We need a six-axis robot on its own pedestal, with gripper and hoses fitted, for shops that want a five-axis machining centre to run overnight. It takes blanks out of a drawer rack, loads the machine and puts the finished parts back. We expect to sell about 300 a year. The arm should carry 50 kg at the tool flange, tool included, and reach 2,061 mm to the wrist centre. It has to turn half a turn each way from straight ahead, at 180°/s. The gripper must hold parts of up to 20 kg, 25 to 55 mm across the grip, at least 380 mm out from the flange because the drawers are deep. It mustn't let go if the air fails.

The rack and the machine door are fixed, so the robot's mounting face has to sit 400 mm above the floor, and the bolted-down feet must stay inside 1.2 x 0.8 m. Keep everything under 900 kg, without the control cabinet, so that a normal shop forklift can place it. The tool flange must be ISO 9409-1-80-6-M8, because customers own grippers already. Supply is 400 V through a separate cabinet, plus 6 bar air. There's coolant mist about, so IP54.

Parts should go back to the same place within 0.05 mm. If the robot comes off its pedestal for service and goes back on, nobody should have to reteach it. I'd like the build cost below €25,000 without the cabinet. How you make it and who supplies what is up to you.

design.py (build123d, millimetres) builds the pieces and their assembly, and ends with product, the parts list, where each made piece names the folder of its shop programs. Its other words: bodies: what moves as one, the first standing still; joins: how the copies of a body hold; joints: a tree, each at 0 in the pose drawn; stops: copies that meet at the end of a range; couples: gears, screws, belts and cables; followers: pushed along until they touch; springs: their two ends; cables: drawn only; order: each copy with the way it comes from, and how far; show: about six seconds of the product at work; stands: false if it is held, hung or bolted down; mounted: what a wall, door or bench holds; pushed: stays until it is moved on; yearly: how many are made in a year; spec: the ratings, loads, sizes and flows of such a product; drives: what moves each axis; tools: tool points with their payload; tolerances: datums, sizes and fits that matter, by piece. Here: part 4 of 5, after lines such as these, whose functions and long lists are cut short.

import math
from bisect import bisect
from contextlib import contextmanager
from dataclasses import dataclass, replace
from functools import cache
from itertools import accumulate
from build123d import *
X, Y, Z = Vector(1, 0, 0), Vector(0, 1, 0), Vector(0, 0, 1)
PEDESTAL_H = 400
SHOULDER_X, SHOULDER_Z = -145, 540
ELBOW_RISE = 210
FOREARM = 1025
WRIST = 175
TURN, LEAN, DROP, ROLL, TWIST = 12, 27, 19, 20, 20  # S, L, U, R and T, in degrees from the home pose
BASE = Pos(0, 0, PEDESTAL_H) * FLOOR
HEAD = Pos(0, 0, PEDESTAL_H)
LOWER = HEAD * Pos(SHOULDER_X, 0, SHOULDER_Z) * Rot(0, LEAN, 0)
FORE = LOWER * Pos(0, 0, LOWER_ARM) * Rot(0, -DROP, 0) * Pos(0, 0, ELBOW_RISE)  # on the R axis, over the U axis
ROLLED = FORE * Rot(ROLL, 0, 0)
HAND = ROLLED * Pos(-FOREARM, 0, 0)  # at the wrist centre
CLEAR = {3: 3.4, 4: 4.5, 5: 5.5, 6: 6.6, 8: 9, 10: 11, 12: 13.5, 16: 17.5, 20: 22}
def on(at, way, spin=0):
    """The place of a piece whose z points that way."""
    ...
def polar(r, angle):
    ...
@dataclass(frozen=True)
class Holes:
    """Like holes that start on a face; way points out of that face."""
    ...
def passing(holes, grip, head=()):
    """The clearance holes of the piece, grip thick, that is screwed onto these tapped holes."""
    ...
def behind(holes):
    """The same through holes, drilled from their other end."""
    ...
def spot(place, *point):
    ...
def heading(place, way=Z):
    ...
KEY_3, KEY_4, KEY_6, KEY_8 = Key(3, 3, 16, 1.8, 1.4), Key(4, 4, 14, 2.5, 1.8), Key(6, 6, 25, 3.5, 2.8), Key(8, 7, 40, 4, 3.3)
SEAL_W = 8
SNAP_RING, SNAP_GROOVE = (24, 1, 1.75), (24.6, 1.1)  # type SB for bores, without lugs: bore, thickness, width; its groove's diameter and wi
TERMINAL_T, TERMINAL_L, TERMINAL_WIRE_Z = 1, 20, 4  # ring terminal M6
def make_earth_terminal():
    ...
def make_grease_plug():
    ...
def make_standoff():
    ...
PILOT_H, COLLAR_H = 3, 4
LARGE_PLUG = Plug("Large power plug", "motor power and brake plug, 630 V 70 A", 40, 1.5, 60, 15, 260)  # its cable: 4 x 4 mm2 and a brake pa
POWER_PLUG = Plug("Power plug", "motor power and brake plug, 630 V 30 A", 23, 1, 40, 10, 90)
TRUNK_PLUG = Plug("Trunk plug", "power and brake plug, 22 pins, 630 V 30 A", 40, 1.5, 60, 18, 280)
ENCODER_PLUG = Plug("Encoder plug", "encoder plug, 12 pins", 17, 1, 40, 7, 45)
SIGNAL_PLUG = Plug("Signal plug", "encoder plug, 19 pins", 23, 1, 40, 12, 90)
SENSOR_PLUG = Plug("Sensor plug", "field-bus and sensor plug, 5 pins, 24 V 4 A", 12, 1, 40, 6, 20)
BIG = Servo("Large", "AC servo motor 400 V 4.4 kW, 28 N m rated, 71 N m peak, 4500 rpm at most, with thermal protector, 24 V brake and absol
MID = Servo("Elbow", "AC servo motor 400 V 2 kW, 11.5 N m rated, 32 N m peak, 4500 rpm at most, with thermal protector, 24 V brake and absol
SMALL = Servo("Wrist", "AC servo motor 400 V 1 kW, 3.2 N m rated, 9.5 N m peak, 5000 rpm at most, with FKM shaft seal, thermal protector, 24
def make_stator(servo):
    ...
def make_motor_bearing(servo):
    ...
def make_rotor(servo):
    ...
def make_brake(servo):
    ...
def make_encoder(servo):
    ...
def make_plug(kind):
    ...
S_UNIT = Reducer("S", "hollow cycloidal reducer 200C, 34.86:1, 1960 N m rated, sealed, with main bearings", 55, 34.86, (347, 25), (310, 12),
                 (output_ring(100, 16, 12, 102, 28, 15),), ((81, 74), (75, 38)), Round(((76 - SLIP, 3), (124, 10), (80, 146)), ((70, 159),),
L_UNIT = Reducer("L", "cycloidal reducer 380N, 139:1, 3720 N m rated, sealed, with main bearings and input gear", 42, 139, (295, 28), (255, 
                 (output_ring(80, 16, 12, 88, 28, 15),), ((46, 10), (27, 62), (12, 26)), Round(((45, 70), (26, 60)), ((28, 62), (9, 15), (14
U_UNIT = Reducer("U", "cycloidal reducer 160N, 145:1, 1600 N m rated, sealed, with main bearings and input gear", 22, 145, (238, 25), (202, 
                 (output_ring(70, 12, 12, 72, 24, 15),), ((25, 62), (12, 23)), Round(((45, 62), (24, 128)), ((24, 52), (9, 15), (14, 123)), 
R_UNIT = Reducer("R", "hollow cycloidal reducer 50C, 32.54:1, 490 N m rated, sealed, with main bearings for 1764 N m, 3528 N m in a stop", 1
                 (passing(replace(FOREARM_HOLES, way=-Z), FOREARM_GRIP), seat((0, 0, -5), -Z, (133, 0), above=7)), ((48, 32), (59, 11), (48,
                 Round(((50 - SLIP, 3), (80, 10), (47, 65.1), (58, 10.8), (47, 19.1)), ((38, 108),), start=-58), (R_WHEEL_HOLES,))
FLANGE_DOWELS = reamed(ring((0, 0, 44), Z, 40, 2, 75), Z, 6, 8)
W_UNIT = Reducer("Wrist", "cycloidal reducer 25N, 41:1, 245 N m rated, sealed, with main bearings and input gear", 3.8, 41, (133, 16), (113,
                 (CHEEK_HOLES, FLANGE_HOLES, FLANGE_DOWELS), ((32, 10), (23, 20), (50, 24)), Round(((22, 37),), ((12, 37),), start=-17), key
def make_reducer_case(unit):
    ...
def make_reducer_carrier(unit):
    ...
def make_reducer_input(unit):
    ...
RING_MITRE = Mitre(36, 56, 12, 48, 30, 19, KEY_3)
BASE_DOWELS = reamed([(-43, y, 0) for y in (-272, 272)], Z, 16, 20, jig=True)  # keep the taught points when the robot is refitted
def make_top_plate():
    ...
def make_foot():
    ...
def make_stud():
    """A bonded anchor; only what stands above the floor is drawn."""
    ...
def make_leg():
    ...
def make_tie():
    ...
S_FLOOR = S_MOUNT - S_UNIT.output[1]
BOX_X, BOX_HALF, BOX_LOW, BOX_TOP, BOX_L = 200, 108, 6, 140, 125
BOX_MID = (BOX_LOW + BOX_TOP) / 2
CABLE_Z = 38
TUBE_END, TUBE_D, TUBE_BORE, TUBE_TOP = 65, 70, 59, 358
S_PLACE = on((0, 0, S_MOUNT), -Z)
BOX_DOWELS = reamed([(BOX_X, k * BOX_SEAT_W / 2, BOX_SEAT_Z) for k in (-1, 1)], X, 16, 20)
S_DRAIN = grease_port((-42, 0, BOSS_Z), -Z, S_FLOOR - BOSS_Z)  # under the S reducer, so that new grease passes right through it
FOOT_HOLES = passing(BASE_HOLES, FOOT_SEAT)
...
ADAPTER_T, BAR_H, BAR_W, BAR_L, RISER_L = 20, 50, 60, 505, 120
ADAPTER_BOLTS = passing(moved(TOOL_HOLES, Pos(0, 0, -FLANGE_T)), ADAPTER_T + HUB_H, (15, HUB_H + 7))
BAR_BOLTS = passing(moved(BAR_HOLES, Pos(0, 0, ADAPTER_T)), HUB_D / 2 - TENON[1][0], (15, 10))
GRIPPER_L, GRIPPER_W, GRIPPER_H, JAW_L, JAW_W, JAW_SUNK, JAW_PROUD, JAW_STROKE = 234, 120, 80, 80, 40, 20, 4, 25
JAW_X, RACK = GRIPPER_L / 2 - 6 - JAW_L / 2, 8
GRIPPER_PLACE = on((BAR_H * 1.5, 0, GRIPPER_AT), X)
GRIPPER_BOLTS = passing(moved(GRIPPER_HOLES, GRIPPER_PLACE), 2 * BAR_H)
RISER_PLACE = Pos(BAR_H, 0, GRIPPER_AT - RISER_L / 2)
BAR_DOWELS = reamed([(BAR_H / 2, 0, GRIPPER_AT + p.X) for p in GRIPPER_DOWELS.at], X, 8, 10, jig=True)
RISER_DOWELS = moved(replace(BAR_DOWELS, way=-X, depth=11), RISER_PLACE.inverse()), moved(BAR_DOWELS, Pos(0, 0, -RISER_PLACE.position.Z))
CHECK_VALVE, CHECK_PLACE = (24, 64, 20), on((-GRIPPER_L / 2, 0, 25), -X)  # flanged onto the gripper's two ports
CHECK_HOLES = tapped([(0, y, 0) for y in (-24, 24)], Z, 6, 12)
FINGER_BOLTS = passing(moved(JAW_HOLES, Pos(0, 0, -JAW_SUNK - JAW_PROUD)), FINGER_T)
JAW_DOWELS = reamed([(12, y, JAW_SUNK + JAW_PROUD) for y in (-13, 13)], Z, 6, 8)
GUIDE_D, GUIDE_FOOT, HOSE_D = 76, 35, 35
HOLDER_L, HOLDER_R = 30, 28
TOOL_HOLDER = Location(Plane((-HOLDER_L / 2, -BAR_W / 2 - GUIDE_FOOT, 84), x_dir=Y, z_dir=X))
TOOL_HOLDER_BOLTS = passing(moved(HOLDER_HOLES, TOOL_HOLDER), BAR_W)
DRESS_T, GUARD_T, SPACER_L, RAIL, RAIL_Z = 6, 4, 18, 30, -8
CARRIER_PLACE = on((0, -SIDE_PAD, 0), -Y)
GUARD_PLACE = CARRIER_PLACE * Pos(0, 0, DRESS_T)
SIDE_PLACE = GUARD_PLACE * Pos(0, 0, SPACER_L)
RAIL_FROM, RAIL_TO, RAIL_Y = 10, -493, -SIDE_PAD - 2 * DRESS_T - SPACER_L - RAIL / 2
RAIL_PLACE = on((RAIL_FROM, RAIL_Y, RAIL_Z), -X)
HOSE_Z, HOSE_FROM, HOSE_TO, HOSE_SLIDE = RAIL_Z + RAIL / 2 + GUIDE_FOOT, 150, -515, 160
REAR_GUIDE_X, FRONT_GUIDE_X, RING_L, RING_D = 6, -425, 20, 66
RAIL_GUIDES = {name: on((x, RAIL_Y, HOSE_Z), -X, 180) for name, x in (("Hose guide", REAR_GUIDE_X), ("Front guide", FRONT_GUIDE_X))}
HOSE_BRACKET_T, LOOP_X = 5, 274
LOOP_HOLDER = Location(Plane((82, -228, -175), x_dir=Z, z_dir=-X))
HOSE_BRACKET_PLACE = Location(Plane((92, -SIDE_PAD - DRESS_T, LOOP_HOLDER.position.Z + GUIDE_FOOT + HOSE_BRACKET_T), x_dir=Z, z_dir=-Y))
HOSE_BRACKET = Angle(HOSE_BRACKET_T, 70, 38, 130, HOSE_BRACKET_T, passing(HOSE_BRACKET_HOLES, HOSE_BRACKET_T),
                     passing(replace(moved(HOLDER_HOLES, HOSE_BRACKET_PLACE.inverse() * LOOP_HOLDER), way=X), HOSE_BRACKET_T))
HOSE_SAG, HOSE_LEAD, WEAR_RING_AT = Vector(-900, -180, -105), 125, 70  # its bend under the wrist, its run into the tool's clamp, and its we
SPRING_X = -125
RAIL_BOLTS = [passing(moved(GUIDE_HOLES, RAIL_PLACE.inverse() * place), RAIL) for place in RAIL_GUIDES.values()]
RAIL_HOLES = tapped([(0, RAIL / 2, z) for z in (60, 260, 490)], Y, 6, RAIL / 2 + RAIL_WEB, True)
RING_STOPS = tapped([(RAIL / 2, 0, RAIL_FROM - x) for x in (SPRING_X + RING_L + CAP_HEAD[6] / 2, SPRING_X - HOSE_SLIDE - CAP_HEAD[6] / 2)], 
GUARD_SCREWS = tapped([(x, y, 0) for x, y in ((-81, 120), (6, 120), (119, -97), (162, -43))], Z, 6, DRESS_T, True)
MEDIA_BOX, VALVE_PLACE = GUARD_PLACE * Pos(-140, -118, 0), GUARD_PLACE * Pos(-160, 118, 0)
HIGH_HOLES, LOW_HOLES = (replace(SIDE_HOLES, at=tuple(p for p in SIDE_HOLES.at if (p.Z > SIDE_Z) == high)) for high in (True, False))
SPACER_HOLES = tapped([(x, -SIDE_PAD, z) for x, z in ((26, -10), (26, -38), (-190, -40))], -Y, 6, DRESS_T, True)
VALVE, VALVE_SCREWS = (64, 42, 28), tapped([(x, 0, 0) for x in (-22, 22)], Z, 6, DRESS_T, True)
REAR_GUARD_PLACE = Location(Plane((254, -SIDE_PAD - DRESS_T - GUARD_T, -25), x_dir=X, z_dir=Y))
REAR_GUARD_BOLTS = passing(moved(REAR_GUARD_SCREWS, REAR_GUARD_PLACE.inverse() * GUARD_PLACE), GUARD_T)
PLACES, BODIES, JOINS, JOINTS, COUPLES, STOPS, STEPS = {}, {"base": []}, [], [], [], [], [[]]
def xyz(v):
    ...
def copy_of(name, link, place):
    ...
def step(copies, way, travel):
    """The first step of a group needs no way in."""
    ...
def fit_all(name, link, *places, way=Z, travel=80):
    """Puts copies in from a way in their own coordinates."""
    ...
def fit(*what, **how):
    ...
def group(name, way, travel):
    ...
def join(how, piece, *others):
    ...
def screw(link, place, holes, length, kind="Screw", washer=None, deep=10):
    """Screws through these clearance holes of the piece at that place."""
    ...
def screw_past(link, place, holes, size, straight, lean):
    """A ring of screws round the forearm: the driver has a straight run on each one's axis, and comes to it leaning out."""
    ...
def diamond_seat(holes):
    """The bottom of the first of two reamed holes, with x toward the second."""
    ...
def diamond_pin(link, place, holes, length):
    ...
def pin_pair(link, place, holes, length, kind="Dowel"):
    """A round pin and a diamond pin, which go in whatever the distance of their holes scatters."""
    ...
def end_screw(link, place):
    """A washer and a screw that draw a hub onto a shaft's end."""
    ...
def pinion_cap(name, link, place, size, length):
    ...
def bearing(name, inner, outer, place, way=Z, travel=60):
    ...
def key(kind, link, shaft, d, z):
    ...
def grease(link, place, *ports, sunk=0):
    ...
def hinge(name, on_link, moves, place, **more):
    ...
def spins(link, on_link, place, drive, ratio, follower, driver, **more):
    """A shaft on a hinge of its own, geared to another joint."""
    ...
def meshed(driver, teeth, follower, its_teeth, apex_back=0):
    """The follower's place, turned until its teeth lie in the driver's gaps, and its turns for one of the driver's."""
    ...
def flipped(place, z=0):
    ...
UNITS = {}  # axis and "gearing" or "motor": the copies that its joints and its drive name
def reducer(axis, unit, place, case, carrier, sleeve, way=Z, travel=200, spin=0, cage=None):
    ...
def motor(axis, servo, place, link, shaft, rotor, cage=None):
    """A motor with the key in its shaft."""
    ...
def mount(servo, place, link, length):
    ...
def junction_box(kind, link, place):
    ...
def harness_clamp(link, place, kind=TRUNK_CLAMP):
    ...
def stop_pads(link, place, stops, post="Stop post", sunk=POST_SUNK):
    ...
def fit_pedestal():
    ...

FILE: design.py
def fit_connector_box():
    join("press", "Base-1", *pin_pair("base", BASE, BOX_DOWELS, 32, "Hardened dowel"))
    fit("Connector box", "base", BASE, way=X)
    screw("base", BASE, BOX_BOLTS, 35)
    fit("Earth terminal", "base", BASE * EARTH_PLACE, travel=30)
    screw("base", BASE, passing(EARTH_HOLE, TERMINAL_T), 12, washer="M6")
    for name, p in zip(COUPLERS, WALL_PORTS):
        fit(name, "base", BASE * on(p, -Y))
    with group("media bracket", heading(BASE, -Y), 60):
        fit("Media bracket", "base", BASE * MEDIA_PLACE)
        for name, p in zip(COUPLERS, MEDIA_BRACKET.leg_holes.at):
            fit(name, "base", BASE * MEDIA_PLACE * on(p, X))
        for name, p in zip(COUPLERS, behind(MEDIA_BRACKET.leg_holes).at):
            fit(f"Panel nut M{BULKHEAD}x{BULKHEAD_PITCH[name]}", "base", BASE * MEDIA_PLACE * on(p, -X), travel=40)
    screw("base", BASE * MEDIA_PLACE, MEDIA_BRACKET.foot_holes, 12)
    for name, room in GASKET_SEATS.items():
        fit(name, "base", BASE * on(room.at - room.way * room.depth, room.way), travel=20)
    fit("Connector panel", "base", BASE * PANEL_PLACE)
    screw("base", BASE, passing(PANEL_HOLES, PANEL_T), 12)
    for place in CONNECTOR_PLACES:
        step([copy_of(name, "base", BASE * PANEL_PLACE * place) for name in ("Connector housing", "Connector hood")], heading(BASE, X), 60)
        screw("base", BASE * PANEL_PLACE * place, passing(CONNECTOR_HOLES, HOUSING_FOOT), 10)
    lid, caps = BASE * LID_PLACE, []
    with group("lid", Z, 40):
        fit("Box lid", "base", lid)
        fit("Standoff", "base", *(lid * Pos(p - Z * LID_SPIGOT) * Rot(180, 0, 0) for p in BOARD_HOLES.at))
        screw("base", lid, BOARD_BOLTS, 16, "Button screw")
        fit("Battery board", "base", BASE * BOARD_PLACE)
        screw("base", BASE * BOARD_PLACE, passing(BOARD_HOLES, BOARD_T), 6, "Button screw")
        for place in BUFFER_SEATS:
            foot = lid * place * on((0, 0, BUFFER_Z), -X)
            buffer = fit("Stop buffer", "base", foot, travel=20)
            fit("Screw M6x16", "base", foot * Pos(0, 0, BUFFER_FOOT), travel=BUFFER_L + 20)
            caps.append(join("press", fit("Buffer cap", "base", flipped(foot, BUFFER_L), way=-Z, travel=15), buffer))
    screw("base", lid, LID_BOLTS, 25)
    pivot = lid * LEVER_PIVOT * Pos(0, 0, -BUSH_SUNK)
    fit("Lever bush", "base", pivot)
    fit("Stop lever", "stop lever", pivot * Pos(0, 0, LEVER_BUSH.outside[0][1]))
    screw("base", pivot, Holes((Z * LEVER_BUSH.length,), Z, CLEAR[12], 0), 45, washer="M12")
    hinge("stop lever", "base", "stop lever", pivot, range=[-LEVER_SWING, LEVER_SWING])
    STOPS.extend({"joint": "stop lever", "at": k * LEVER_SWING, "between": ["Stop lever-1", cap]} for k, cap in zip((-1, 1), caps))


def fit_turning_axis():
    wheel = HEAD * Pos(0, 0, S_WHEEL_Z)
    rotor, ratio = meshed(wheel, S_WHEEL_TEETH, HEAD * S_MOTOR, S_PINION_TEETH)
    join("press", fit("Base", "base", BASE), fit("Harness tube", "base", BASE * Pos(0, 0, S_FLOOR - TUBE_FOOT), travel=150), fit("Cable gland", "base", BASE * GLAND_PLACE))
    join("press", fit("Tube collar", "base", flipped(BASE, S_FLOOR - TUBE_FOOT)), "Harness tube-1")
    grease("base", BASE, S_DRAIN)
    fit_connector_box()
    with group("head", Z, 320):
        head = fit("Turning head", "head", HEAD)
        join("press", fit("Turn dog", "head", HEAD * on(TURN_DOG_AT, -Z)), head)
        join("press", fit("Seal 65x80", "head", flipped(HEAD, S_SEAL_Z + SEAL_W), travel=170), head)
        join("press", head, *pin_pair("head", HEAD * MOTOR_PLATE_PLACE, NECK_DOWELS, 20))
        fit("Motor plate", "head", HEAD * MOTOR_PLATE_PLACE)
        screw("head", HEAD * MOTOR_PLATE_PLACE, NECK_BOLTS, 25)
        with group("S reducer", -Z, 180):
            reducer("S", S_UNIT, HEAD * S_PLACE, "head", "base", "S input", spin=TURN)
            with group("S wheel", Z, 80):
                centre_gear = fit("S wheel", "S input", wheel)
                join("press", bearing("6816", "S input", "head", HEAD * Pos(0, 0, S_BEARING_Z))[0], centre_gear)
            screw("S input", wheel, S_WHEEL_BOLTS, 20)
        screw("head", HEAD * S_PLACE, passing(S_UNIT.holes, S_UNIT.flange[1]), 45)
    screw("base", BASE, CARRIER_HOLES, 55)
    join("press", fit("Tube collar", "base", BASE * Pos(0, 0, TUBE_TOP)), "Harness tube-1")
    with group("S motor", Z, 140):
        motor("S", BIG, HEAD * S_MOTOR, "head", rotor, "S rotor")
        with group("S pinion", heading(rotor), 80):
            gear = fit("S pinion", "S rotor", rotor * Pos(0, 0, COLLAR_H))
            join("press", bearing("6909", "S rotor", "head", rotor * Pos(0, 0, COLLAR_H + S_SLEEVE_L), -Z, 80)[0], gear)
        pinion_cap("S pinion cap", "S rotor", rotor * Pos(0, 0, COLLAR_H + S_PINION_L), 8, 50)
    mount(BIG, HEAD * S_MOTOR, "head", 35)
    hinge("S", "base", "head", HEAD, range=[-180 - TURN, 180 - TURN])
    spins("S input", "head", HEAD * S_PLACE, "S", S_UNIT.ratio, *UNITS["S gearing"], unit=True)
    spins("S rotor", "head", rotor, "S input", -ratio, gear, centre_gear)
    return head


def fit_pitch_drive(axis, link, arm, housing, frame, unit, place, servo, motor_place, room_y, lengths):
    """The seal, the reducer and the motor of the shoulder or of the elbow."""
    join("press", fit("Seal 45x62", link, frame * place * Pos(0, 0, room_y - SEAL_W - 1 - place.position.Y), travel=150), housing)
    reducer(axis, unit, frame * place, link, arm, None, spin=LEAN if axis == "L" else DROP)
    screw(link, frame * place, passing(unit.holes, unit.flange[1]), lengths[0])
    shaft = frame * on(motor_place.position, Y)
    with group(f"{axis} motor", -heading(shaft), unit.sleeve.length + 20):
        motor(axis, servo, frame * motor_place, link, shaft, f"{axis} rotor")
        gear = fit(f"{axis} reducer input", f"{axis} rotor", frame * place)
        fit("Screw M8x30", f"{axis} rotor", frame * place * Pos(0, 0, unit.keyed[-1] + unit.sleeve.inside[1][1]), travel=170)
    mount(servo, frame * motor_place, link, lengths[1])
    spins(f"{axis} rotor", link, shaft, axis, unit.ratio * (1 if axis == "L" else -1), gear, f"{axis} reducer carrier-1", unit=True)


def fit_lower_arm():
    with group("lower arm", Y, 80):
        arm = fit("Lower arm", "lower arm", LOWER)
        for x, s in CORE_HOLES:
            join("press", fit("Core plug", "lower arm", LOWER * on((x, CORE_SEAT_Y, s), Y), way=-Z), arm)
        for x, s in DOGS:
            dog = LOWER * on((x, DOG_Y + DOG_SUNK, s), -Y)
            fit("Stop dog", "lower arm", dog)
            screw("lower arm", dog, DOG_BOLTS, 45)
        for place in ARM_CLAMPS:
            harness_clamp("lower arm", LOWER * place)
        fit("Earth terminal", "lower arm", LOWER * ARM_EARTH_PLACE, travel=30)
        screw("lower arm", LOWER, passing(ARM_EARTH, TERMINAL_T), 12, washer="M6")
        grease("lower arm", LOWER, *ARM_GREASE)
    screw("lower arm", LOWER, L_BOLTS, 55, washer="M16")


def cartridge(kind, link, place, shaft_link, shaft, shim=True):
    """A cartridge with its shaft, its bearings, its keys and the shim of its mitre gear."""
    housing = fit(f"{kind.name} cartridge", link, place)
    first = bearing("6001", shaft_link, link, place, -Z)
    spindle = fit(f"{kind.name} gear shaft", shaft_link, shaft, travel=100)
    for inner, outer in (first, bearing("6001", shaft_link, link, place * Pos(0, 0, kind.length - 8))):
        join("press", outer, housing)
        join("press", inner, spindle)
    if shim:
        fit("Shim 12x16", shaft_link, flipped(shaft), travel=30)
    for z in kind.keys:
        key(KEY_4, shaft_link, shaft, 12, z)
    return housing


def keyed_gear(name, link, place):
    gear = fit(name, link, place, travel=40)
    end_screw(link, place * Pos(0, 0, GEAR_L))
    return gear


def cheek_train(axis, fork, cheek, kind, wheel_shaft, cross_place):
    """Where the idler and the cross shaft stand, in mesh with the wheel on the B axis."""
    idler, first = meshed(wheel_shaft, 60, HAND * cheek * Pos(IDLER_X, 0, IDLER_Z), 50)
    cross, second = meshed(idler, 50, HAND * cross_place, 40)

    def fit_gears(wheel_link):
        axle = join("press", fit("Idler axle", "forearm", HAND * cheek * Pos(IDLER_X, 0, 0)), fork)
        with group(f"{axis} idler", heading(idler), 40):
            middle = fit("Idler", f"{axis} idler", idler)
            join("press", bearing("6001", "forearm", f"{axis} idler", idler * Pos(0, 0, 2))[1], middle)
        end_screw("forearm", HAND * cheek * Pos(IDLER_X, 0, IDLER_Z + 10))
        wheel = keyed_gear("Cheek wheel", wheel_link, wheel_shaft * Pos(0, 0, kind.length))
        small = keyed_gear("Cheek pinion", f"{axis} cross shaft", cross * Pos(0, 0, kind.length))
        spins(f"{axis} idler", "forearm", idler, wheel_link, first, middle, wheel)
        spins(f"{axis} cross shaft", "forearm", cross, f"{axis} idler", second, small, middle)
        with group(f"{axis} cover", heading(idler), 60):
            fit("Cheek cover", "forearm", HAND * cheek)
            grease("forearm", HAND * cheek, *COVER_GREASE)
        screw("forearm", HAND * cheek, COVER_BOLTS, 16)

    return cross, fit_gears


def fit_wrist(b_stub, t_stub):
    """The wrist is built aside. It slides onto the B tube's spline, which is turned by hand until it enters; the T shaft then finds its spline alone."""
    fork = fit("Wrist fork", "forearm", HAND)
    _, b_gears = cheek_train("B", fork, CHEEKS[0], SHORT, HAND * B_INPUT, B_CROSS)
    _, t_gears = cheek_train("T", fork, CHEEKS[1], LONG, TRUNNION_SHAFT, T_CROSS)
    with group("B cross shaft", heading(HAND, Y), 90):
        cartridge(SHORT, "forearm", HAND * B_CROSS, "B cross shaft", B_CROSS_SHAFT)
    screw("forearm", HAND * B_CROSS, SHORT.flange_holes[0], 16)
    cross_mitre = copy_of("Cross mitre gear", "B cross shaft", flipped(B_CROSS_SHAFT))
    STEPS[-1].append({"put": [cross_mitre], "path": [xyz(heading(HAND, -Y) * 33), xyz(heading(HAND, X) * 140)]})
    end_screw("B cross shaft", flipped(B_CROSS_SHAFT, -GEAR_L))
    with group("T cross shaft", heading(HAND, -Y), 100):
        cartridge(LONG, "forearm", HAND * T_CROSS, "T cross shaft", T_CROSS_SHAFT)
        t_cross_mitre = keyed_gear("Small mitre gear", "T cross shaft", flipped(T_CROSS_SHAFT))
    screw("forearm", HAND * T_CROSS, passing(LONG.holes, CARTRIDGE_FLANGE), 16)
    with group("input cartridge", heading(HAND, X), 110):
        housing = fit("Input cartridge", "forearm", HAND * INPUT_PLACE)
        rings = [bearing("6806", "B shaft", "forearm", HAND * INPUT_PLACE * Pos(0, 0, z), way) for z, way in ((0, -Z), (INPUT_SPAN - 7, Z))]
        stub = fit("B stub", "B shaft", b_stub, travel=120)
        for inner, outer in rings:
            join("press", outer, housing)
            join("press", inner, stub)
        join("press", fit("Seal 28x47", "forearm", flipped(HAND * INPUT_PLACE, INPUT_CARTRIDGE.length), way=-Z), housing)
        ring_seat = flipped(b_stub, INPUT_X - STUB_X)
        fit("Shim 30x34", "B shaft", ring_seat, travel=40)
        key(KEY_3, "B shaft", b_stub, 30, B_STUB_KEY_Z)
        ring_mitre = fit("Ring mitre gear", "B shaft", ring_seat)
        fit("Shim 30x34", "B shaft", ring_seat * Pos(0, 0, RING_MITRE.grip), travel=30)
        fit("Circlip 30", "B shaft", b_stub * Pos(0, 0, B_STUB_CLIP), way=-Z, travel=30)
        with group("T stub", heading(HAND, -X), 110):
            spindle = fit("T stub", "T shaft", t_stub)
            join("press", bearing("6901", "T shaft", "B shaft", t_stub * Pos(0, 0, STUB_SPAN - 6), -Z, 70)[1], stub)
            fit("T spacer", "T shaft", t_stub * Pos(0, 0, 6), way=-Z)
            join("press", bearing("6901", "T shaft", "B shaft", t_stub, -Z)[1], stub)
            fit("Shim 12x16", "T shaft", flipped(t_stub), travel=30)
            key(KEY_4, "T shaft", t_stub, 12, -GEAR_L / 2)
            stub_mitre = keyed_gear("Small mitre gear", "T shaft", flipped(t_stub))
    screw("forearm", HAND * INPUT_PLACE, COLLAR_BOLTS, 12, deep=70)
    grease("forearm", HAND, *FORK_GREASE)
    with group("bend housing", heading(HAND, -X), 200):
        bend = fit("Bend housing", "bend", HAND)
        grease("bend", HAND, *B_GREASE, sunk=3)
        grease("bend", HAND, *T_GREASE)
        with group("T input", heading(HAND, -X), 130):
            cartridge(LONG, "bend", HAND * T_INPUT, "T input", HAND * T_INPUT)
            input_mitre = keyed_gear("Small mitre gear", "T input", flipped(HAND * T_INPUT))
        screw("bend", HAND * T_INPUT, passing(LONG.holes, CARTRIDGE_FLANGE), 16)
        with group("T reducer", heading(HAND * T_PLACE), 60):  # its pin is pressed in on the bench, with the carrier's back on the anvil
            reducer("T", W_UNIT, HAND * T_PLACE, "bend", "flange", "T input", spin=FLANGE_SPIN + TWIST, cage="T input cage")
            join("press", UNITS["T gearing"][1], diamond_pin("flange", FLANGE_PLACE * T_CARRIER, FLANGE_DOWELS, 16))
        screw("bend", HAND * T_PLACE, passing(W_UNIT.holes, W_UNIT.flange[1]), 25)
        fit("Tool flange", "flange", FLANGE_PLACE)
        for holes in FLANGE_BOLTS:
            screw("flange", FLANGE_PLACE, holes, 25)
        grease("flange", FLANGE_PLACE, T_OUTLET, sunk=1)
        reducer("B", W_UNIT, HAND * B_PLACE, "bend", "forearm", "B input", travel=60, cage="bend")
        screw("bend", HAND * B_PLACE, passing(W_UNIT.holes, W_UNIT.flange[1]), 25)
        support = bearing("6810", "forearm", "bend", HAND * on((0, TRUNNION_Y + SEAL_W + 9, 0), -Y))
        join("press", support[1], bend)
        join("press", fit("Seal 50x72", "bend", HAND * on((0, TRUNNION_Y + 1, 0), Y), way=-Z), bend)
    with group("trunnion", heading(HAND, -Y), 100):
        join("press", cartridge(LONG, "forearm", HAND * TRUNNION, "T trunnion shaft", TRUNNION_SHAFT), support[0])
        trunnion_mitre = keyed_gear("Small mitre gear", "T trunnion shaft", flipped(TRUNNION_SHAFT))
    screw("forearm", HAND * TRUNNION, passing(LONG.holes, CARTRIDGE_FLANGE), 16)
    join("press", fork, fit("Pull dowel", "forearm", HAND * B_PLACE * Pos(FLANGE_DOWELS.at[1] - Z * FLANGE_DOWELS.depth), travel=40),
         fit("Diamond pull dowel", "forearm", HAND * B_PLACE * diamond_seat(FLANGE_DOWELS), travel=40))
    with group("B input", heading(HAND, Y), 90):
        cartridge(SHORT, "forearm", HAND * B_INPUT, "B input", HAND * B_INPUT, shim=False)
    for holes in SHORT.flange_holes:
        screw("forearm", HAND * B_INPUT, holes, 30)
    hinge("B", "forearm", "bend", HAND * on((0, 0, 0), Y), range=[-125, 125])
    hinge("T", "bend", "flange", FLANGE_PLACE, range=[-360 - TWIST, 360 - TWIST])
    spins("B input", "forearm", HAND * B_INPUT, "B", W_UNIT.ratio, *UNITS["B gearing"], unit=True)
    spins("T input cage", "bend", HAND * T_INPUT, "B", TRUNNION_RATIO, input_mitre, trunnion_mitre)
    spins("T input", "T input cage", HAND * T_INPUT, "T", W_UNIT.ratio, *UNITS["T gearing"], unit=True)
    spins("T trunnion shaft", "forearm", TRUNNION_SHAFT, "T input", TRUNNION_RATIO, trunnion_mitre, input_mitre)
    b_gears("B input")
    t_gears("T trunnion shaft")
    spins("B shaft", "forearm", b_stub, "B cross shaft", B_STUB_RATIO, ring_mitre, cross_mitre)
    spins("T shaft", "forearm", t_stub, "T cross shaft", T_STUB_RATIO, stub_mitre, t_cross_mitre)
    join("press", fit("Dowel 6x16", "forearm", HAND * on(FORK_DOWEL.at[0] - X * FORK_DOWEL.depth, X)), fork)


FLANGE_PLACE = HAND * on((FLANGE_T - WRIST, 0, 0), -X, TWIST)
TRUNNION_SHAFT, TRUNNION_RATIO = meshed(HAND * T_INPUT, 20, HAND * TRUNNION, 20, 1)
B_CROSS_SHAFT, _ = cheek_train("B", None, CHEEKS[0], SHORT, HAND * B_INPUT, B_CROSS)
T_CROSS_SHAFT, _ = cheek_train("T", None, CHEEKS[1], LONG, TRUNNION_SHAFT, T_CROSS)
B_STUB_PLACE, B_STUB_RATIO = meshed(B_CROSS_SHAFT, 36, HAND * on((STUB_X, 0, 0), X), 36, 1)
T_STUB_PLACE, T_STUB_RATIO = meshed(T_CROSS_SHAFT, 20, HAND * on((STUB_X, 0, 0), X), 20, 1)


def fit_forearm():
    """The B tube goes in while the forearm's nose is still open. A fitting sleeve carries its spline through the seal and is drawn off through the nose,
    and a dolly in the nose backs the tube while the 6804 and the B wheel are pressed on, so that no press force passes the 6004. The wrist and the T shaft follow."""
    b_tube, t_bar = (flipped(stub, FOREARM - STUB_X + x) for stub, x in ((B_STUB_PLACE, B_TUBE_X), (T_STUB_PLACE, T_SHAFT_X)))
    shafts = {"R": FORE * on((STAGES["R"][2] + WHEELS["R"].high, 0, 0), -X), "B": b_tube * Pos(0, 0, B_TUBE_X - B_WHEEL_X), "T": t_bar * Pos(0, 0, T_SHAFT_X - T_WHEEL_X)}
    forearm = fit("Forearm", "forearm", ROLLED)
    grease("forearm", ROLLED, R_OUTLET, sunk=2)
    join("press", fit("Seal 20x35", "forearm", ROLLED * on((ROOT_X - ROOT_SEAL, 0, 0), X)), forearm)
    with group("B tube", heading(FORE, X), 560):
        tube = fit("B tube", "B shaft", b_tube)
        join("glue", fit("Steady bush", "B shaft", b_tube * Pos(0, 0, B_TUBE_X - STEADY_X), travel=260), tube)
        fit("Circlip 20", "B shaft", b_tube * Pos(0, 0, B_TUBE.clips[1]), way=-Z, travel=180)
        join("press", bearing("6004", "B shaft", "forearm", FORE * on((ROOT_X, 0, 0), -X), -Z, 180)[0], tube)
        fit("Circlip 20", "B shaft", b_tube * Pos(0, 0, B_TUBE.clips[0]), way=-Z, travel=180)
    reducer("R", R_UNIT, FORE * R_PLACE, "elbow", "forearm", "R input", -Z, spin=-ROLL)
    screw("forearm", ROLLED * R_PLACE, R_UNIT.output_holes[0], 90)
    with group("R wheel", heading(FORE, X), 80):
        wheels = {"R": fit("R wheel", "R input", shafts["R"])}
        inner, outer = bearing("6804", "B shaft", "R input", shafts["R"], -Z)
        join("press", outer, wheels["R"])
    join("press", inner, tube)
    screw("R input", shafts["R"], R_WHEEL_BOLTS, 16)
    fit("Circlip 20", "B shaft", b_tube * Pos(0, 0, B_TUBE.clips[2]), way=-Z, travel=40)
    key(KEY_3, "B shaft", b_tube, B_TUBE.d, B_TUBE.key_z)
    wheels["B"] = join("press", fit("B wheel", "B shaft", shafts["B"], way=-Z), tube)
    with group("wrist", heading(FORE, -X), 100):
        fit_wrist(B_STUB_PLACE, T_STUB_PLACE)
    screw_past("forearm", ROLLED, NOSE_BOLTS, "M6x35", 37, BIT_TILT)
    with group("T shaft", heading(FORE, X), 760):
        bar = fit("T shaft", "T shaft", t_bar)
        fit("Circlip 12", "T shaft", t_bar * Pos(0, 0, T_SHAFT.clips[0]), way=-Z)
        join("press", bearing("6201", "T shaft", "B shaft", shafts["B"], -Z)[1], wheels["B"])
        key(KEY_4, "T shaft", t_bar, T_SHAFT.d, T_SHAFT.key_z)
        wheels["T"] = join("press", fit("T wheel", "T shaft", shafts["T"], way=-Z), bar)
        join("press", bearing("6901", "T shaft", "elbow", t_bar, -Z)[0], bar)
    return shafts, wheels


def fit_wrist_motors(shafts, wheels):
    for axis, length in (("R", 100), ("B", 35), ("T", 16)):
        place = FORE * MOTOR_PLACE[axis]
        rotor, ratio = meshed(shafts[axis], STAGES[axis][1], place, STAGES[axis][0])
        cage = f"{axis} motor cage" if axis != "R" else None
        with group(f"{axis} motor", -heading(place), 160):
            motor(axis, SMALL, place, "elbow", rotor, f"{axis} rotor", cage)
            gear = fit(f"{axis} pinion", f"{axis} rotor", rotor * Pos(0, 0, COLLAR_H))
            end = rotor * Pos(0, 0, COLLAR_H + PINIONS[axis].blank.length)
            if cage:
                pinion_cap("Wrist pinion cap", f"{axis} rotor", end, 6, length)
            else:
                fit(f"Screw M6x{length}", "R rotor", end, travel=length + 10)
        mount(SMALL, place, "elbow", 16)
        if cage:
            spins(cage, "elbow", rotor, "R", ratio, gear, wheels[axis])
            spins(f"{axis} rotor", cage, rotor, f"{axis} shaft", -ratio, gear, wheels[axis])
        else:
            spins("R input", "elbow", FORE * R_PLACE, "R", R_UNIT.ratio, *UNITS["R gearing"], unit=True)
            spins("R rotor", "elbow", rotor, "R input", ratio, gear, wheels[axis])

def fit_upper_arm():
    elbow = fit("Elbow housing", "elbow", FORE)
    join("press", bearing("6802", "R rotor", "elbow", FORE * on((R_STEADY_X, 0, SPUR_CENTRES), -X))[1], elbow)
    fit("Snap ring 24", "elbow", FORE * on(R_STEADY_GROOVE.at + X * SNAP_RING[1], -X), travel=40)
    hinge("R", "elbow", "forearm", FORE * R_PLACE, range=[ROLL - 360, ROLL + 360])
    with group("forearm", heading(FORE, -X), 170):
        shafts, wheels = fit_forearm()
    screw_past("elbow", FORE * R_PLACE, passing(R_UNIT.holes, R_UNIT.flange[1]), "M8x35", 400, 60)
    fit_wrist_motors(shafts, wheels)
    fit_pitch_drive("U", "elbow", "lower arm", elbow, FORE, U_UNIT, U_PLACE, MID, U_MOTOR, U_ROOM_Y, (40, 25))
    stop_pads("elbow", FORE, [U_STOP], "Long stop post", LONG_POST_SUNK)
    junction_box(ELBOW_JUNCTION, "elbow", FORE * ELBOW_BOX)
    fit("Elbow bracket", "elbow", FORE * ELBOW_BRACKET_PLACE)
    screw("elbow", FORE * ELBOW_BRACKET_PLACE, ELBOW_BRACKET.foot_holes, 16)
    harness_clamp("elbow", FORE * ELBOW_CLAMP)
    grease("elbow", FORE, *U_GREASE, SPUR_INLET)
    grease("elbow", FORE, SPUR_VENT, sunk=2)


def fit_dress_pack():
    with group("carrier plate", -Y, 120):
        fit("Carrier plate", "elbow", FORE * CARRIER_PLACE)
        fit("Guard plate", "elbow", FORE * GUARD_PLACE)
        screw("elbow", FORE * GUARD_PLACE, passing(GUARD_SCREWS, GUARD_T), 10, "Button screw")
        fit("Rear guard", "elbow", FORE * REAR_GUARD_PLACE, way=X)
        screw("elbow", FORE * REAR_GUARD_PLACE, REAR_GUARD_BOLTS, 10, "Button screw")
        junction_box(BUS_BOX, "elbow", FORE * MEDIA_BOX)
        fit("Valve", "elbow", FORE * VALVE_PLACE)
        screw("elbow", FORE * VALVE_PLACE, passing(VALVE_SCREWS, VALVE[2], (14, VALVE[2] - JUNCTION_FOOT)), 20)
    screw("elbow", FORE, passing(HIGH_HOLES, DRESS_T), 16, "Button screw")
    with group("hose bracket", -Y, 120):
        fit("Hose bracket", "elbow", FORE * HOSE_BRACKET_PLACE)
        fit("Hose clamp", "elbow", FORE * LOOP_HOLDER, way=-X)
        screw("elbow", FORE * HOSE_BRACKET_PLACE, HOSE_BRACKET.leg_holes, 16)
    screw("elbow", FORE * HOSE_BRACKET_PLACE, HOSE_BRACKET.foot_holes, 12)
    fit("Spacer", "elbow", *(FORE * on(p - Y * DRESS_T, -Y) for p in LOW_HOLES.at + SPACER_HOLES.at))
    with group("side plate", -Y, 60):
        fit("Side plate", "elbow", FORE * SIDE_PLACE)
        fit("Rail", "elbow", FORE * RAIL_PLACE, way=heading(RAIL_PLACE.inverse(), -Y))
        screw("elbow", FORE * RAIL_PLACE, passing(RAIL_HOLES, DRESS_T), 25)
        fit_hose()
    for holes, length in ((LOW_HOLES, 40), (SPACER_HOLES, 30)):
        screw("elbow", FORE, passing(holes, 2 * DRESS_T + SPACER_L), length, "Button screw")


def fit_hose():
    heads = fit_all("Screw M6x12", "elbow", *(FORE * RAIL_PLACE * on(p, X) for p in RING_STOPS.at))
    with group("hose", heading(FORE), 60):
        hose = fit("Hose", "hose", hose_at(HOSE_FROM))
        collar = join("clamp", fit("Hose ring", "hose", hose_at(SPRING_X + RING_L), way=-Z, travel=300), hose)
        fit("Return spring", "elbow", hose_at(SPRING_X), travel=430)
        fit("Front guide", "elbow", FORE * RAIL_GUIDES["Front guide"], travel=110)
        fit("Hose guide", "elbow", FORE * RAIL_GUIDES["Hose guide"], way=-Z, travel=220)
    STOPS.extend({"joint": "hose", "at": at, "between": [collar, head]} for at, head in zip((0, HOSE_SLIDE), heads))
    for holes in RAIL_BOLTS:
        screw("elbow", FORE * RAIL_PLACE, holes, 40)
    JOINTS.append({"name": "hose", "type": "slide", "on": "elbow", "moves": "hose", "at": xyz(hose_at(0).position), "axis": xyz(heading(FORE, -X)), "range": [0, HOSE_SLIDE]})


def hose_at(x):
    return FORE * on((x, RAIL_Y, HOSE_Z), -X)


ADAPTER_PLACE = FLANGE_PLACE * Pos(0, 0, FLANGE_T)
BAR_PLACE = ADAPTER_PLACE * Pos(0, 0, ADAPTER_T)
GRIPPER = BAR_PLACE * GRIPPER_PLACE


def fit_gripper():
    join("press", fit("Diamond pin 8x20", "flange", ADAPTER_PLACE * Pos(TOOL_DOWEL.at[0].X, 0, -TOOL_DOWEL.depth)), "Tool flange-1")
    jaws = {name: GRIPPER * Rot(0, 0, turn) * Pos(JAW_X, 0, GRIPPER_H - JAW_SUNK) for name, turn in (("jaw", 0), ("second jaw", 180))}
    fit("Tool adapter", "flange", ADAPTER_PLACE)
    screw("flange", ADAPTER_PLACE, ADAPTER_BOLTS, 25)
    with group("tool", heading(BAR_PLACE), 60):
        bar = fit("Tool bar", "flange", BAR_PLACE)
        join("press", bar, *pin_pair("flange", BAR_PLACE, BAR_DOWELS, 20))
        join("press", fit("Riser", "flange", BAR_PLACE * RISER_PLACE, way=X), *pin_pair("flange", BAR_PLACE * RISER_PLACE, RISER_DOWELS[1], 20))
        housing, *slides = step([copy_of("Gripper body", "flange", GRIPPER)] + [copy_of("Gripper jaw", name, place) for name, place in jaws.items()], heading(GRIPPER), 60)
        screw("flange", BAR_PLACE, GRIPPER_BOLTS, 110)
        fit("Check valve", "flange", GRIPPER * CHECK_PLACE)
        screw("flange", GRIPPER * CHECK_PLACE, passing(CHECK_HOLES, CHECK_VALVE[2]), 30)
        for (name, place), slide in zip(jaws.items(), slides):
            join("press", slide, *pin_pair(name, place, JAW_DOWELS, 16))
            fit("Finger", name, place * Pos(0, 0, JAW_SUNK + JAW_PROUD))
            screw(name, place * Pos(0, 0, JAW_SUNK + JAW_PROUD), FINGER_BOLTS, 25)
            JOINTS.append({"name": name, "type": "slide", "on": "flange", "moves": name, "at": xyz(place.position), "axis": xyz(heading(place, -X)), "range": [0, JAW_STROKE]})
        fit("Hose clamp", "flange", BAR_PLACE * TOOL_HOLDER, way=-X)
        screw("flange", BAR_PLACE, TOOL_HOLDER_BOLTS, 70)
    screw("flange", ADAPTER_PLACE, BAR_BOLTS, 40)
    first, second = slides
    COUPLES.append({"follows": "second jaw", "drive": "jaw", "ratio": 1, "between": [second, first], "unit": True})
    UNITS["jaw motor"] = [housing, first]


def fit_on_cables():
    """The hose's wear ring, clamped in its ribs, and the tie round the S motor's two leads."""
    sag = spot(FORE, HOSE_SAG)
    run = (spot(BAR_PLACE * TOOL_HOLDER, 0, 0, -HOSE_LEAD) - sag).normalized()
    step([copy_of("Hose ring", "forearm", Location(Plane(sag + run * WEAR_RING_AT, z_dir=run)))], heading(FORE, -Y), 150)
    run = (S_LEAD[1] - S_LEAD[0]).normalized()
    fit("Cable tie", "head", HEAD * Location(Plane(S_LEAD[1] - run * TIE_AT, x_dir=Z.cross(run), z_dir=run)) * Rot(0, 0, TIE_SPIN), way=-X, travel=150)


def fit_robot():
    fit_pedestal()
    join("press", "Top plate-1", *pin_pair("base", BASE, BASE_DOWELS, 40))
    with group("base", Z, 100):
        head = fit_turning_axis()
    screw("base", BASE, FOOT_HOLES, 55, washer="M20")
    fit("Lead bracket", "head", HEAD * LEAD_BRACKET_PLACE)
    screw("head", HEAD * LEAD_BRACKET_PLACE, LEAD_BRACKET.foot_holes, 16)
    hinge("L", "head", "lower arm", LOWER * on((0, 0, 0), Y), range=[-135 - LEAN, 90 - LEAN])
    fit_pitch_drive("L", "head", "lower arm", head, HEAD, L_UNIT, L_PLACE, BIG, L_MOTOR, L_ROOM_Y, (45, 35))
    stop_pads("head", HEAD, L_STOPS)
    grease("head", HEAD, S_VENT, L_GREASE)
    grease("head", HEAD, S_GREASE, sunk=2)
    fit_lower_arm()
    for name, angle, place in (("Junction bracket", JUNCTION_BRACKET, JUNCTION_BRACKET_PLACE), ("Harness bracket", ARM_BRACKET, ARM_BRACKET_PLACE)):
        fit(name, "head", HEAD * place, way=X, travel=150)
        screw("head", HEAD * place, angle.foot_holes, 16)
    junction_box(ENCODER_BOX, "head", HEAD * JUNCTION_PLACE)
    harness_clamp("head", HEAD * HUB_CLAMP, LEAD_CLAMP)
    harness_clamp("head", HEAD * HEAD_CLAMP)
    hinge("U", "lower arm", "elbow", FORE * on(U_AXIS, Y), range=[DROP - 80, DROP + 206])
    with group("upper arm", -Y, 200):
        fit_upper_arm()
    screw("lower arm", LOWER, U_BOLTS, 60, washer="M12")
    fit_dress_pack()
    fit_gripper()
    fit_on_cables()


fit_robot()

# ---------------------------------------------------------------- cables
HOSE_FINISH, RUBBER, EARTH = "#45434f plastic", "black rubber", "#9fc22e plastic"
AIR, WIRE_LINE = "#2f8fe0 plastic", SENSOR_PLUG.cable
USER_LINES = ((WIRE_LINE, "#4fae55 plastic"), (WIRE_LINE, "#e8e8e2 plastic"), (AIR_TUBE, AIR), (AIR_TUBE, AIR), (WIRE_LINE, "#e0cc4a plastic"))  # field bus, signals, air, exhaust, 24 V
SLACK_LOOPS, SLACK_Z = {"head encoders": (115, -175, -170), "S power": (122, 180, -175), "L power": (102, 160, -155)}, 12  # the three sides of each, and their height
L_BOW = 445  # the trunks bow out to here across the L axis: each is about 50 longer than its clamps ever lie apart, and keeps a radius of over 3.5 diameters through the range
U_LEAD_X = (150, 210)  # behind the U axis: the power lead keeps on the elbow's side of the lower arm's dogs, and the encoder lead outside their circle
BREAK_OUT = Vector(-190, -70, -150)  # where they leave their trunk, under the elbow


def along(link, place, *points):
    return [(link, spot(place, p)) for p in points]


def route(d, finish, corners, widest=400):
    """A cable along straight runs, with each corner rounded as widely as they allow."""
    points = [p for _, p in corners]
    runs = [b - a for a, b in zip(points, points[1:])]
    turns = [0, *(math.tan(math.radians(a.get_angle(b)) / 2) for a, b in zip(runs, runs[1:])), 0]
    through = [(corners[0][0], points[0], runs[0])]
    for k in range(1, len(runs)):
        radius = min(widest, *(runs[n].length / (turns[n] + turns[n + 1] + 1e-9) for n in (k - 1, k)))
        for run, way in ((runs[k - 1], -1), (runs[k], 1)):
            point = points[k] + run.normalized() * way * radius * turns[k]
            if min((point - through[-1][1]).length, (point - points[-1]).length) > 3:
                through.append((corners[k][0], point, run))
    through.append((corners[-1][0], points[-1], runs[-1]))
    return {"d": d, "finish": finish, "through": [[link, [round(c, 1) for c in point], xyz(run.normalized())] for link, point, run in through]}


def up_the_tube(name, *start):
    """From the connector box through the base to the top of the harness tube. The head's own cables first lie in a slack loop round the base."""
    d, y_slot, (x, y) = BASE_CABLES[name]
    if name in LEADS:
        rear, wide, front = SLACK_LOOPS[name]
        under = (rear, y_slot, CABLE_Z), (rear, wide, SLACK_Z), (front, wide, SLACK_Z), (front, y, SLACK_Z), (x, y, SLACK_Z)
    else:
        under = (155, y_slot, CABLE_Z), (112, y, 0), (x, y, 0)
    over = spot(HUB_CLAMP, LEADS[name], 0, 0).Z if name in LEADS else TUBE_TOP + 8 + 4 * d
    return along("base", BASE, *start, (215, y_slot, CABLE_Z), *under, (x, y, 150)) + along("head", HEAD, (x, y, 300), (x, y, over))


def over_the_hub(name, *start):
    """Through the clamp beside the tube's mouth."""
    x, y, z = spot(HUB_CLAMP, LEADS[name], 0, CLAMP_H)
    return up_the_tube(name, *start) + along("head", HEAD, (x + CLAMP_W / 2, y, z), (x - CLAMP_W / 2, y, z))


def main_cable(name, corners):
    d = BASE_CABLES[name][0]
    return route(d, RUBBER, corners, 3.4 * d)


def trunk(name, *start):
    """Runs on round the head's far side, crosses the L axis in a service loop and climbs inside the lower arm."""
    x, y, wide, clamp_z = TRUNKS[name], ARM_CLAMP_Y + CLAMP_H, TRUNKS[name] + 21, HEAD_CLAMP.position.Z
    (low, low_s), (high, high_s) = ((p.position.X + x, p.position.Z) for p in ARM_CLAMPS)
    sag = clamp_z - 122 + wide
    return (up_the_tube(name, *start) + along("head", HEAD, (122 + wide, 100 - wide, 425), (140 + wide, 235, sag + 70), (20 + wide, y + wide / 8, sag), (ARM_BRACKET_X + x, y, sag), (ARM_BRACKET_X + x, y, clamp_z + 50), (SHOULDER_X + x, L_BOW, SHOULDER_Z))
            + along("lower arm", LOWER, (low, y, low_s - 50), (low, y, low_s + 55), (low, ARM_MID, low_s + 135), (high, ARM_MID, high_s - 160), (high, y, high_s - 60), (high, y, high_s + 50)))


def elbow_clamp(name):
    """Through the clamp on the elbow's bracket."""
    x, y, z = spot(ELBOW_CLAMP, TRUNKS[name], 0, CLAMP_H)
    return along("elbow", FORE, (x, y + 95, z), (x, y - 45, z))


def plugged(link, socket, plug, run):
    """The last straight of a cable, into its plug."""
    return along(link, socket, (0, 0, plug.length + run), (0, 0, plug.length))


def lead(link, frame_, servo, place, plug, run, box, *points):
    """From a motor's plug to its gland on a junction box."""
    return route(plug.cable, RUBBER, plugged(link, frame_ * place * servo.socket(plug), plug, run)[::-1] + along(link, frame_, *points) + along(link, frame_ * box, (0, 0, 3.2 * plug.cable), (0, 0, 0)))


def harness():
    """It is made up on the bench and drawn in from above: its contact modules pass the tube and the slot, and clip into the connectors."""
    panel = BOX_END - 8
    power, signal = (lambda dy, z, y=y: ((panel, y + dy, z), (285, y + dy, z)) for y in (CONNECTOR_Y, -CONNECTOR_Y))
    s_plug, l_plug = (plugged("head", HEAD * place * BIG.socket(LARGE_PLUG), LARGE_PLUG, run) for place, run in ((S_MOTOR, 240), (L_MOTOR, 58)))
    s_turn, encoder_turn = (spot(HUB_CLAMP, LEADS[name], 0, CLAMP_H) - X * run for name, run in (("S power", 62), ("head encoders", 230)))
    cables = [
        main_cable("S power", over_the_hub("S power", *power(4, 46)) + along("head", HEAD, s_turn, *S_LEAD, (114, -222, 256)) + s_plug),
        main_cable("L power", over_the_hub("L power", *power(0, 66)) + l_plug),
        main_cable("head encoders", over_the_hub("head encoders", *signal(-15, 75), (250, -66, 75)) + along("head", HEAD, encoder_turn) + plugged("head", HEAD * JUNCTION_PLACE * ENCODER_BOX.socket(0), ENCODER_PLUG, 31)),
        lead("head", HEAD, BIG, S_MOTOR, ENCODER_PLUG, 305, JUNCTION_PLACE * ENCODER_BOX.gland(0), (114, -208, 264), (8, -196, 322), (-150, -165, 340)),
        route(ENCODER_PLUG.cable, RUBBER, plugged("head", HEAD * L_MOTOR * BIG.socket(ENCODER_PLUG), ENCODER_PLUG, 58)[::-1] + along("head", HEAD * JUNCTION_PLACE * ENCODER_BOX.gland(1), (0, 0, 0)))]
    for k, (name, start, run) in enumerate((("elbow power", power(-6, 88), 58), ("elbow encoders", signal(17, 75), 45))):
        end = plugged("elbow", FORE * ELBOW_BOX * ELBOW_JUNCTION.socket(k), ELBOW_JUNCTION.sockets[k][0], run)
        cables.append(main_cable(name, trunk(name, *start) + along("elbow", FORE, (TRUNKS[name], 364 - 36 * k, -ELBOW_RISE)) + elbow_clamp(name) + end))
    mouth = Vector(222, BASE_CABLES["user lines"][1], CABLE_Z)  # the five user lines enter their trunk here
    for k, ((d, colour), port) in enumerate(zip(USER_LINES, WALL_PORTS)):
        into, turn = mouth + Vector(0, *polar(6.5, 72 * (0, 1, 3, 2, 4)[k])), port + Y * (COUPLER_L + 3.2 * d + 8 * (k < 2))
        cables.append(route(d, colour, along("base", BASE, port + Y * COUPLER_L, turn, (port.X - 8 * (k == 4), into.Y - 12 * (k == 4), into.Z - 8 * (k == 4)), into)))
    service_loop = along("lower arm", LOWER, (150, 335, 830), (150, 365, 1000), (10, 390, 965)) + along("elbow", FORE, (-70, 385, -ELBOW_RISE + 10))
    under = along("elbow", FORE, (-235, 70, -150), BREAK_OUT + Vector(-16, 50, 0), BREAK_OUT)
    cables.append(main_cable("user lines", trunk("user lines", mouth) + service_loop + elbow_clamp("user lines") + under))
    cables.append(route(4, "red rubber", along("base", BASE, spot(BOARD_PLACE, 38, 0, 10), spot(BOARD_PLACE, 38, 0, 35), (295, -CONNECTOR_Y, 100), (panel, -CONNECTOR_Y, 100))))
    barrel = spot(EARTH_PLACE, TERMINAL_L, 0, TERMINAL_WIRE_Z)
    cables.append(route(4, EARTH, along("base", BASE, (panel, CONNECTOR_Y + 10, barrel.Z), (barrel.X, CONNECTOR_Y + 10, barrel.Z), barrel)))
    barrel, branch = spot(ARM_EARTH_PLACE, TERMINAL_L, 0, TERMINAL_WIRE_Z), spot(ARM_CLAMPS[0], TRUNKS["elbow power"] - 8, -40, CLAMP_H)
    cables.append(route(4, EARTH, along("lower arm", LOWER, barrel, barrel + Z * 25, branch + Z * 42 - X * 6, branch)))
    for k, plug in enumerate(SMALL.plugs):
        gland = lambda n: ELBOW_BOX * ELBOW_JUNCTION.gland(2 * n + k)
        y = gland(0).position.Y
        cables += [
            lead("elbow", FORE, SMALL, MOTOR_PLACE["R"], plug, 60 + 45 * k, gland(0), (-20 - 12 * k, y, 150), (-75, y, 160)),
            lead("elbow", FORE, SMALL, MOTOR_PLACE["T"], plug, 70 + 40 * k, gland(1), (-25 - 12 * k, -70, 175), (-130, y - 50, 185)),
            lead("elbow", FORE, SMALL, MOTOR_PLACE["B"], plug, 40 + 30 * k, gland(2), (0, y, -10)),
            lead("elbow", FORE, MID, U_MOTOR, plug, 45 + 30 * k, gland(3), (U_LEAD_X[k], -25, -200 - 20 * k), (U_LEAD_X[k], y, -150 - 20 * k), (110, y, 60))]
    return cables


def supply_lines():
    """The leads from the controller's cabinet and the cell, and the loops to the box's couplers, which keep under the turntable and outside its dog."""
    floor = -PEDESTAL_H
    hood = BOX_END + PANEL_T + HOUSING_H + HOOD_H + 20
    cables = [route(d, RUBBER, along("base", BASE, (hood, y, BOX_MID), (hood + 90, y, BOX_MID), (hood + 90, y - 40, floor)), 3.4 * d) for y, d in ((CONNECTOR_Y, 26), (-CONNECTOR_Y, 16))]
    for k, ((d, colour), hole, port) in enumerate(zip(USER_LINES, MEDIA_BRACKET.leg_holes.at, WALL_PORTS)):
        x, y, z = spot(MEDIA_PLACE, hole)
        top, front = (182, 168, 158, 148, 132)[k], x - COUPLER_L - (48, 30, 40, 30, 26)[k]
        cables.append(route(d, colour, along("base", BASE, (x - COUPLER_L, y, z), (front, y, z), (front, y + (-12, -8, 10, 12, 0)[k], top), (port.X + (0, 0, -14, -14, 34)[k], (-180, -186, -161, -161, -184)[k], max(top - 10, port.Z + 45)), (port.X, -161, port.Z), (port.X, -BOX_HALF - COUPLER_H, port.Z))))
        cables.append(route(d, colour, along("base", BASE, (x + COUPLER_H, y, z), (x + 90, y, z - 6), (480 - 9 * k, -125 - 6 * k, 25 - 10 * k), (480 - 9 * k, -120 - 6 * k, floor)), 90))
    return cables


def dress_lines():
    """The hose runs outside the wrist, clamped at both ends. Its stroke lets R and T each turn half a turn either way; beyond that, the cell's program may not go with it fitted."""
    tool = BAR_PLACE * TOOL_HOLDER
    loop_x, loop_y, loop_z = spot(LOOP_HOLDER, 0, 0, HOLDER_L)
    rear = along("hose", FORE, (HOSE_FROM, RAIL_Y, HOSE_Z)) + along("elbow", FORE, (LOOP_X, RAIL_Y, HOSE_Z), (LOOP_X, loop_y, loop_z), (loop_x, loop_y, loop_z))
    front = (along("hose", FORE, (HOSE_TO, RAIL_Y, HOSE_Z), (HOSE_TO - 90, RAIL_Y, HOSE_Z)) + along("forearm", FORE, HOSE_SAG)
             + along("flange", tool, (0, 0, -HOSE_LEAD), (0, 0, -2), (0, 0, HOLDER_L + 15)))
    cables = [route(HOSE_D, HOSE_FINISH, rear), route(HOSE_D, HOSE_FINISH, front)]
    ports = [spot(CHECK_PLACE, 0, y, CHECK_VALVE[2]) for y in (-9, 9)] + [Vector(-GRIPPER_L / 2, -41, 25)]
    for y, (d, colour), port in zip((0, 9, -9), (*USER_LINES[2:4], (WIRE_LINE, RUBBER)), ports):
        cables.append(route(d, colour, along("flange", tool, (y, 0, HOLDER_L + 15), (y, 0, 120)) + along("flange", GRIPPER, port - X * 80, port)))
    (valve_x, _, valve_z), behind_plate, on_plate = VALVE_PLACE.position, 9 - SIDE_PAD, GUARD_PLACE.position.Y - 4.5

    def box(k, run):
        return plugged("elbow", FORE * MEDIA_BOX * BUS_BOX.socket(k), SENSOR_PLUG, run)

    def from_valve(k):
        """Down the carrier plate, between the hose's ring and its guide, and behind the side plate."""
        x, z = valve_x + 9 + 9 * k, 55 + 9 * k
        return along("elbow", FORE, (x, on_plate, valve_z - VALVE[1] / 2), (x, on_plate, z), (11 * k - 97, on_plate, z), (11 * k - 20, on_plate, 4 * k - 46))

    for k in range(3):  # field bus, signals and 24 V, through the carrier plate's window to the bus box
        z = -85 - 6 * k
        cables.append(route(WIRE_LINE, RUBBER, along("elbow", FORE, BREAK_OUT + Z * (6 - 6 * k), (-178, behind_plate, z - 45 + 4 * k), (-100, behind_plate, z), (34 - 5 * k, behind_plate, z)) + box(k, 85)))
    for k in range(2):  # air and exhaust to the valve's back, and its two outlets to the hose
        x, z, up = valve_x - 6 + 12 * k, -72 - 8 * k, -26 + 9 * k
        cables.append(route(8, RUBBER, along("elbow", FORE, BREAK_OUT + Vector(-6, -2, 5 - 10 * k), (-185, behind_plate, z - 50), (-150, behind_plate, z), (up, behind_plate, z), (up, behind_plate, 100), (-100, -86 - 10 * k, valve_z + 9 * k), (x, -86 - 10 * k, valve_z), (x, -SIDE_PAD - DRESS_T, valve_z))))
        ahead, lane = 11 * k - 9, loop_y + 5 - 9 * k
        cables.append(route(8, RUBBER, from_valve(k + 1) + along("elbow", FORE, (ahead, on_plate, -86), (ahead, lane, -92), (ahead, lane, loop_z + 4), (loop_x, lane, loop_z + 4))))
    cables.append(route(WIRE_LINE, RUBBER, box(3, 18)[::-1] + along("elbow", FORE, (-33, loop_y, -140), (0, loop_y, loop_z - 6), (loop_x, loop_y, loop_z - 6))))  # the jaw sensor
    cables.append(route(WIRE_LINE, RUBBER, from_valve(0) + box(4, 31)))  # the valve's coils
    return cables


# Supply, from the controller's cabinet, which is left out:
#   400 V servo power, 48 A peak and 19 A rated for S and for L: two amplifiers, through 70 A modules of the far connector and a 4 mm2 cable each, to the motor's M40 plug
#   400 V servo power, 22 A peak for U and 7 A each for R, B and T: four amplifiers, through the far connector, the elbow's power trunk and its junction box to each motor's M23 plug
#   24 V brakes, 4 A: six brake outputs, in the same cables and plugs; a stop drops the contactors and the brakes close by spring
#   5 V encoders, 1 A: six serial inputs, through the near connector, the two encoder trunks and their boxes to each motor's M17 plug
#   3.6 V back-up, 0.3 mA: the battery board, by its red lead to the near connector's encoder pins
#   24 V, field bus and signals for the tool, 1 A: couplers and user trunk to the bus box, which drives the valve's coils and reads the jaw sensor through the hose
#   6 bar: air couplers and user trunk straight to the valve, whose exhaust returns beside it; from its two outlets through the hose and the check valve to the gripper
#   earth: the far connector's PE pin to its own screw in the connector box, with each power cable to its motor, and by a branch of the elbow's trunk to the lower arm
# Fuses, contactors and the stop buttons are in the cabinet. The cell's fence and door lock guard the arm and the gripper.
CABLES = harness() + supply_lines() + dress_lines()

if __name__ == "__main__":
    assembly = Compound(children=[
        *[place * make_leg() for place in PLACES["Leg"]],  # Leg
        *[place * make_tie() for place in PLACES["Tie"]],  # Tie
        *[place * make_foot() for place in PLACES["Foot"]],  # Foot
        *[place * make_top_plate() for place in PLACES["Top plate"]],  # Top plate
        *[place * make_stud() for place in PLACES["Anchor stud"]],  # Anchor stud
        *[place * make_base() for place in PLACES["Base"]],  # Base
        *[place * make_harness_tube() for place in PLACES["Harness tube"]],  # Harness tube
        *[place * make_tube_collar() for place in PLACES["Tube collar"]],  # Tube collar

        *[place * make_cable_gland() for place in PLACES["Cable gland"]],  # Cable gland
        *[place * make_connector_box() for place in PLACES["Connector box"]],  # Connector box
        *[place * make_earth_terminal() for place in PLACES["Earth terminal"]],  # Earth terminal
        *[place * make_coupler() for place in PLACES["Coupler"]],  # Coupler
        *[place * make_coupler(AIR_TUBE) for place in PLACES["Air coupler"]],  # Air coupler
        *[place * make_media_bracket() for place in PLACES["Media bracket"]],  # Media bracket
        *[place * make_gasket("Lid gasket") for place in PLACES["Lid gasket"]],  # Lid gasket
        *[place * make_gasket("Panel gasket") for place in PLACES["Panel gasket"]],  # Panel gasket
        *[place * make_connector_panel() for place in PLACES["Connector panel"]],  # Connector panel
        *[place * make_connector_housing() for place in PLACES["Connector housing"]],  # Connector housing
        *[place * make_connector_hood() for place in PLACES["Connector hood"]],  # Connector hood
        *[place * make_box_lid() for place in PLACES["Box lid"]],  # Box lid
        *[place * make_stop_buffer() for place in PLACES["Stop buffer"]],  # Stop buffer
        *[place * make_buffer_cap() for place in PLACES["Buffer cap"]],  # Buffer cap
        *[place * make_lever_bush() for place in PLACES["Lever bush"]],  # Lever bush
        *[place * make_stop_lever() for place in PLACES["Stop lever"]],  # Stop lever
        *[place * make_standoff() for place in PLACES["Standoff"]],  # Standoff
        *[place * make_battery_board() for place in PLACES["Battery board"]],  # Battery board
        *[place * make_head() for place in PLACES["Turning head"]],  # Turning head
        *[place * make_turn_dog() for place in PLACES["Turn dog"]],  # Turn dog
        *[place * make_motor_plate() for place in PLACES["Motor plate"]],  # Motor plate
        *[place * make_reducer_case(S_UNIT) for place in PLACES["S reducer case"]],  # S reducer case
        *[place * make_reducer_carrier(S_UNIT) for place in PLACES["S reducer carrier"]],  # S reducer carrier
        *[place * make_reducer_input(S_UNIT) for place in PLACES["S reducer input"]],  # S reducer input
        *[place * make_s_wheel() for place in PLACES["S wheel"]],  # S wheel
        *[place * make_stator(BIG) for place in PLACES["Large stator"]],  # Large stator
        *[place * make_rotor(BIG) for place in PLACES["Large rotor"]],  # Large rotor
        *[place * make_motor_bearing(BIG) for place in PLACES["Large motor bearing"]],  # Large motor bearing
        *[place * make_brake(BIG) for place in PLACES["Large brake"]],  # Large brake
        *[place * make_encoder(BIG) for place in PLACES["Large encoder"]],  # Large encoder
        *[place * make_s_pinion() for place in PLACES["S pinion"]],  # S pinion
        *[place * make_pinion_cap(8) for place in PLACES["S pinion cap"]],  # S pinion cap
        *[place * make_plug(POWER_PLUG) for place in PLACES["Power plug"]],  # Power plug
        *[place * make_plug(LARGE_PLUG) for place in PLACES["Large power plug"]],  # Large power plug
        *[place * make_plug(ENCODER_PLUG) for place in PLACES["Encoder plug"]],  # Encoder plug
        *[place * make_plug(TRUNK_PLUG) for place in PLACES["Trunk plug"]],  # Trunk plug
        *[place * make_plug(SIGNAL_PLUG) for place in PLACES["Signal plug"]],  # Signal plug
        *[place * make_plug(SENSOR_PLUG) for place in PLACES["Sensor plug"]],  # Sensor plug
        *[place * make_reducer_case(L_UNIT) for place in PLACES["L reducer case"]],  # L reducer case
        *[place * make_reducer_carrier(L_UNIT) for place in PLACES["L reducer carrier"]],  # L reducer carrier
        *[place * make_reducer_input(L_UNIT) for place in PLACES["L reducer input"]],  # L reducer input
        *[place * make_stop_pad() for place in PLACES["Stop pad"]],  # Stop pad
        *[place * make_stop_post() for place in PLACES["Stop post"]],  # Stop post
        *[place * make_long_stop_post() for place in PLACES["Long stop post"]],  # Long stop post
        *[place * make_grease_plug() for place in PLACES["Grease plug"]],  # Grease plug
        *[place * make_lower_arm() for place in PLACES["Lower arm"]],  # Lower arm
        *[place * make_core_plug() for place in PLACES["Core plug"]],  # Core plug
        *[place * make_stop_dog() for place in PLACES["Stop dog"]],  # Stop dog
        *[place * make_clamp(TRUNK_CLAMP) for place in PLACES["Harness clamp"]],  # Harness clamp
        *[place * make_clamp_plate(TRUNK_CLAMP) for place in PLACES["Clamp plate"]],  # Clamp plate
        *[place * make_clamp(LEAD_CLAMP) for place in PLACES["Lead clamp"]],  # Lead clamp
        *[place * make_clamp_plate(LEAD_CLAMP) for place in PLACES["Lead clamp plate"]],  # Lead clamp plate
        *[place * make_lead_bracket() for place in PLACES["Lead bracket"]],  # Lead bracket
        *[place * make_junction_bracket() for place in PLACES["Junction bracket"]],  # Junction bracket
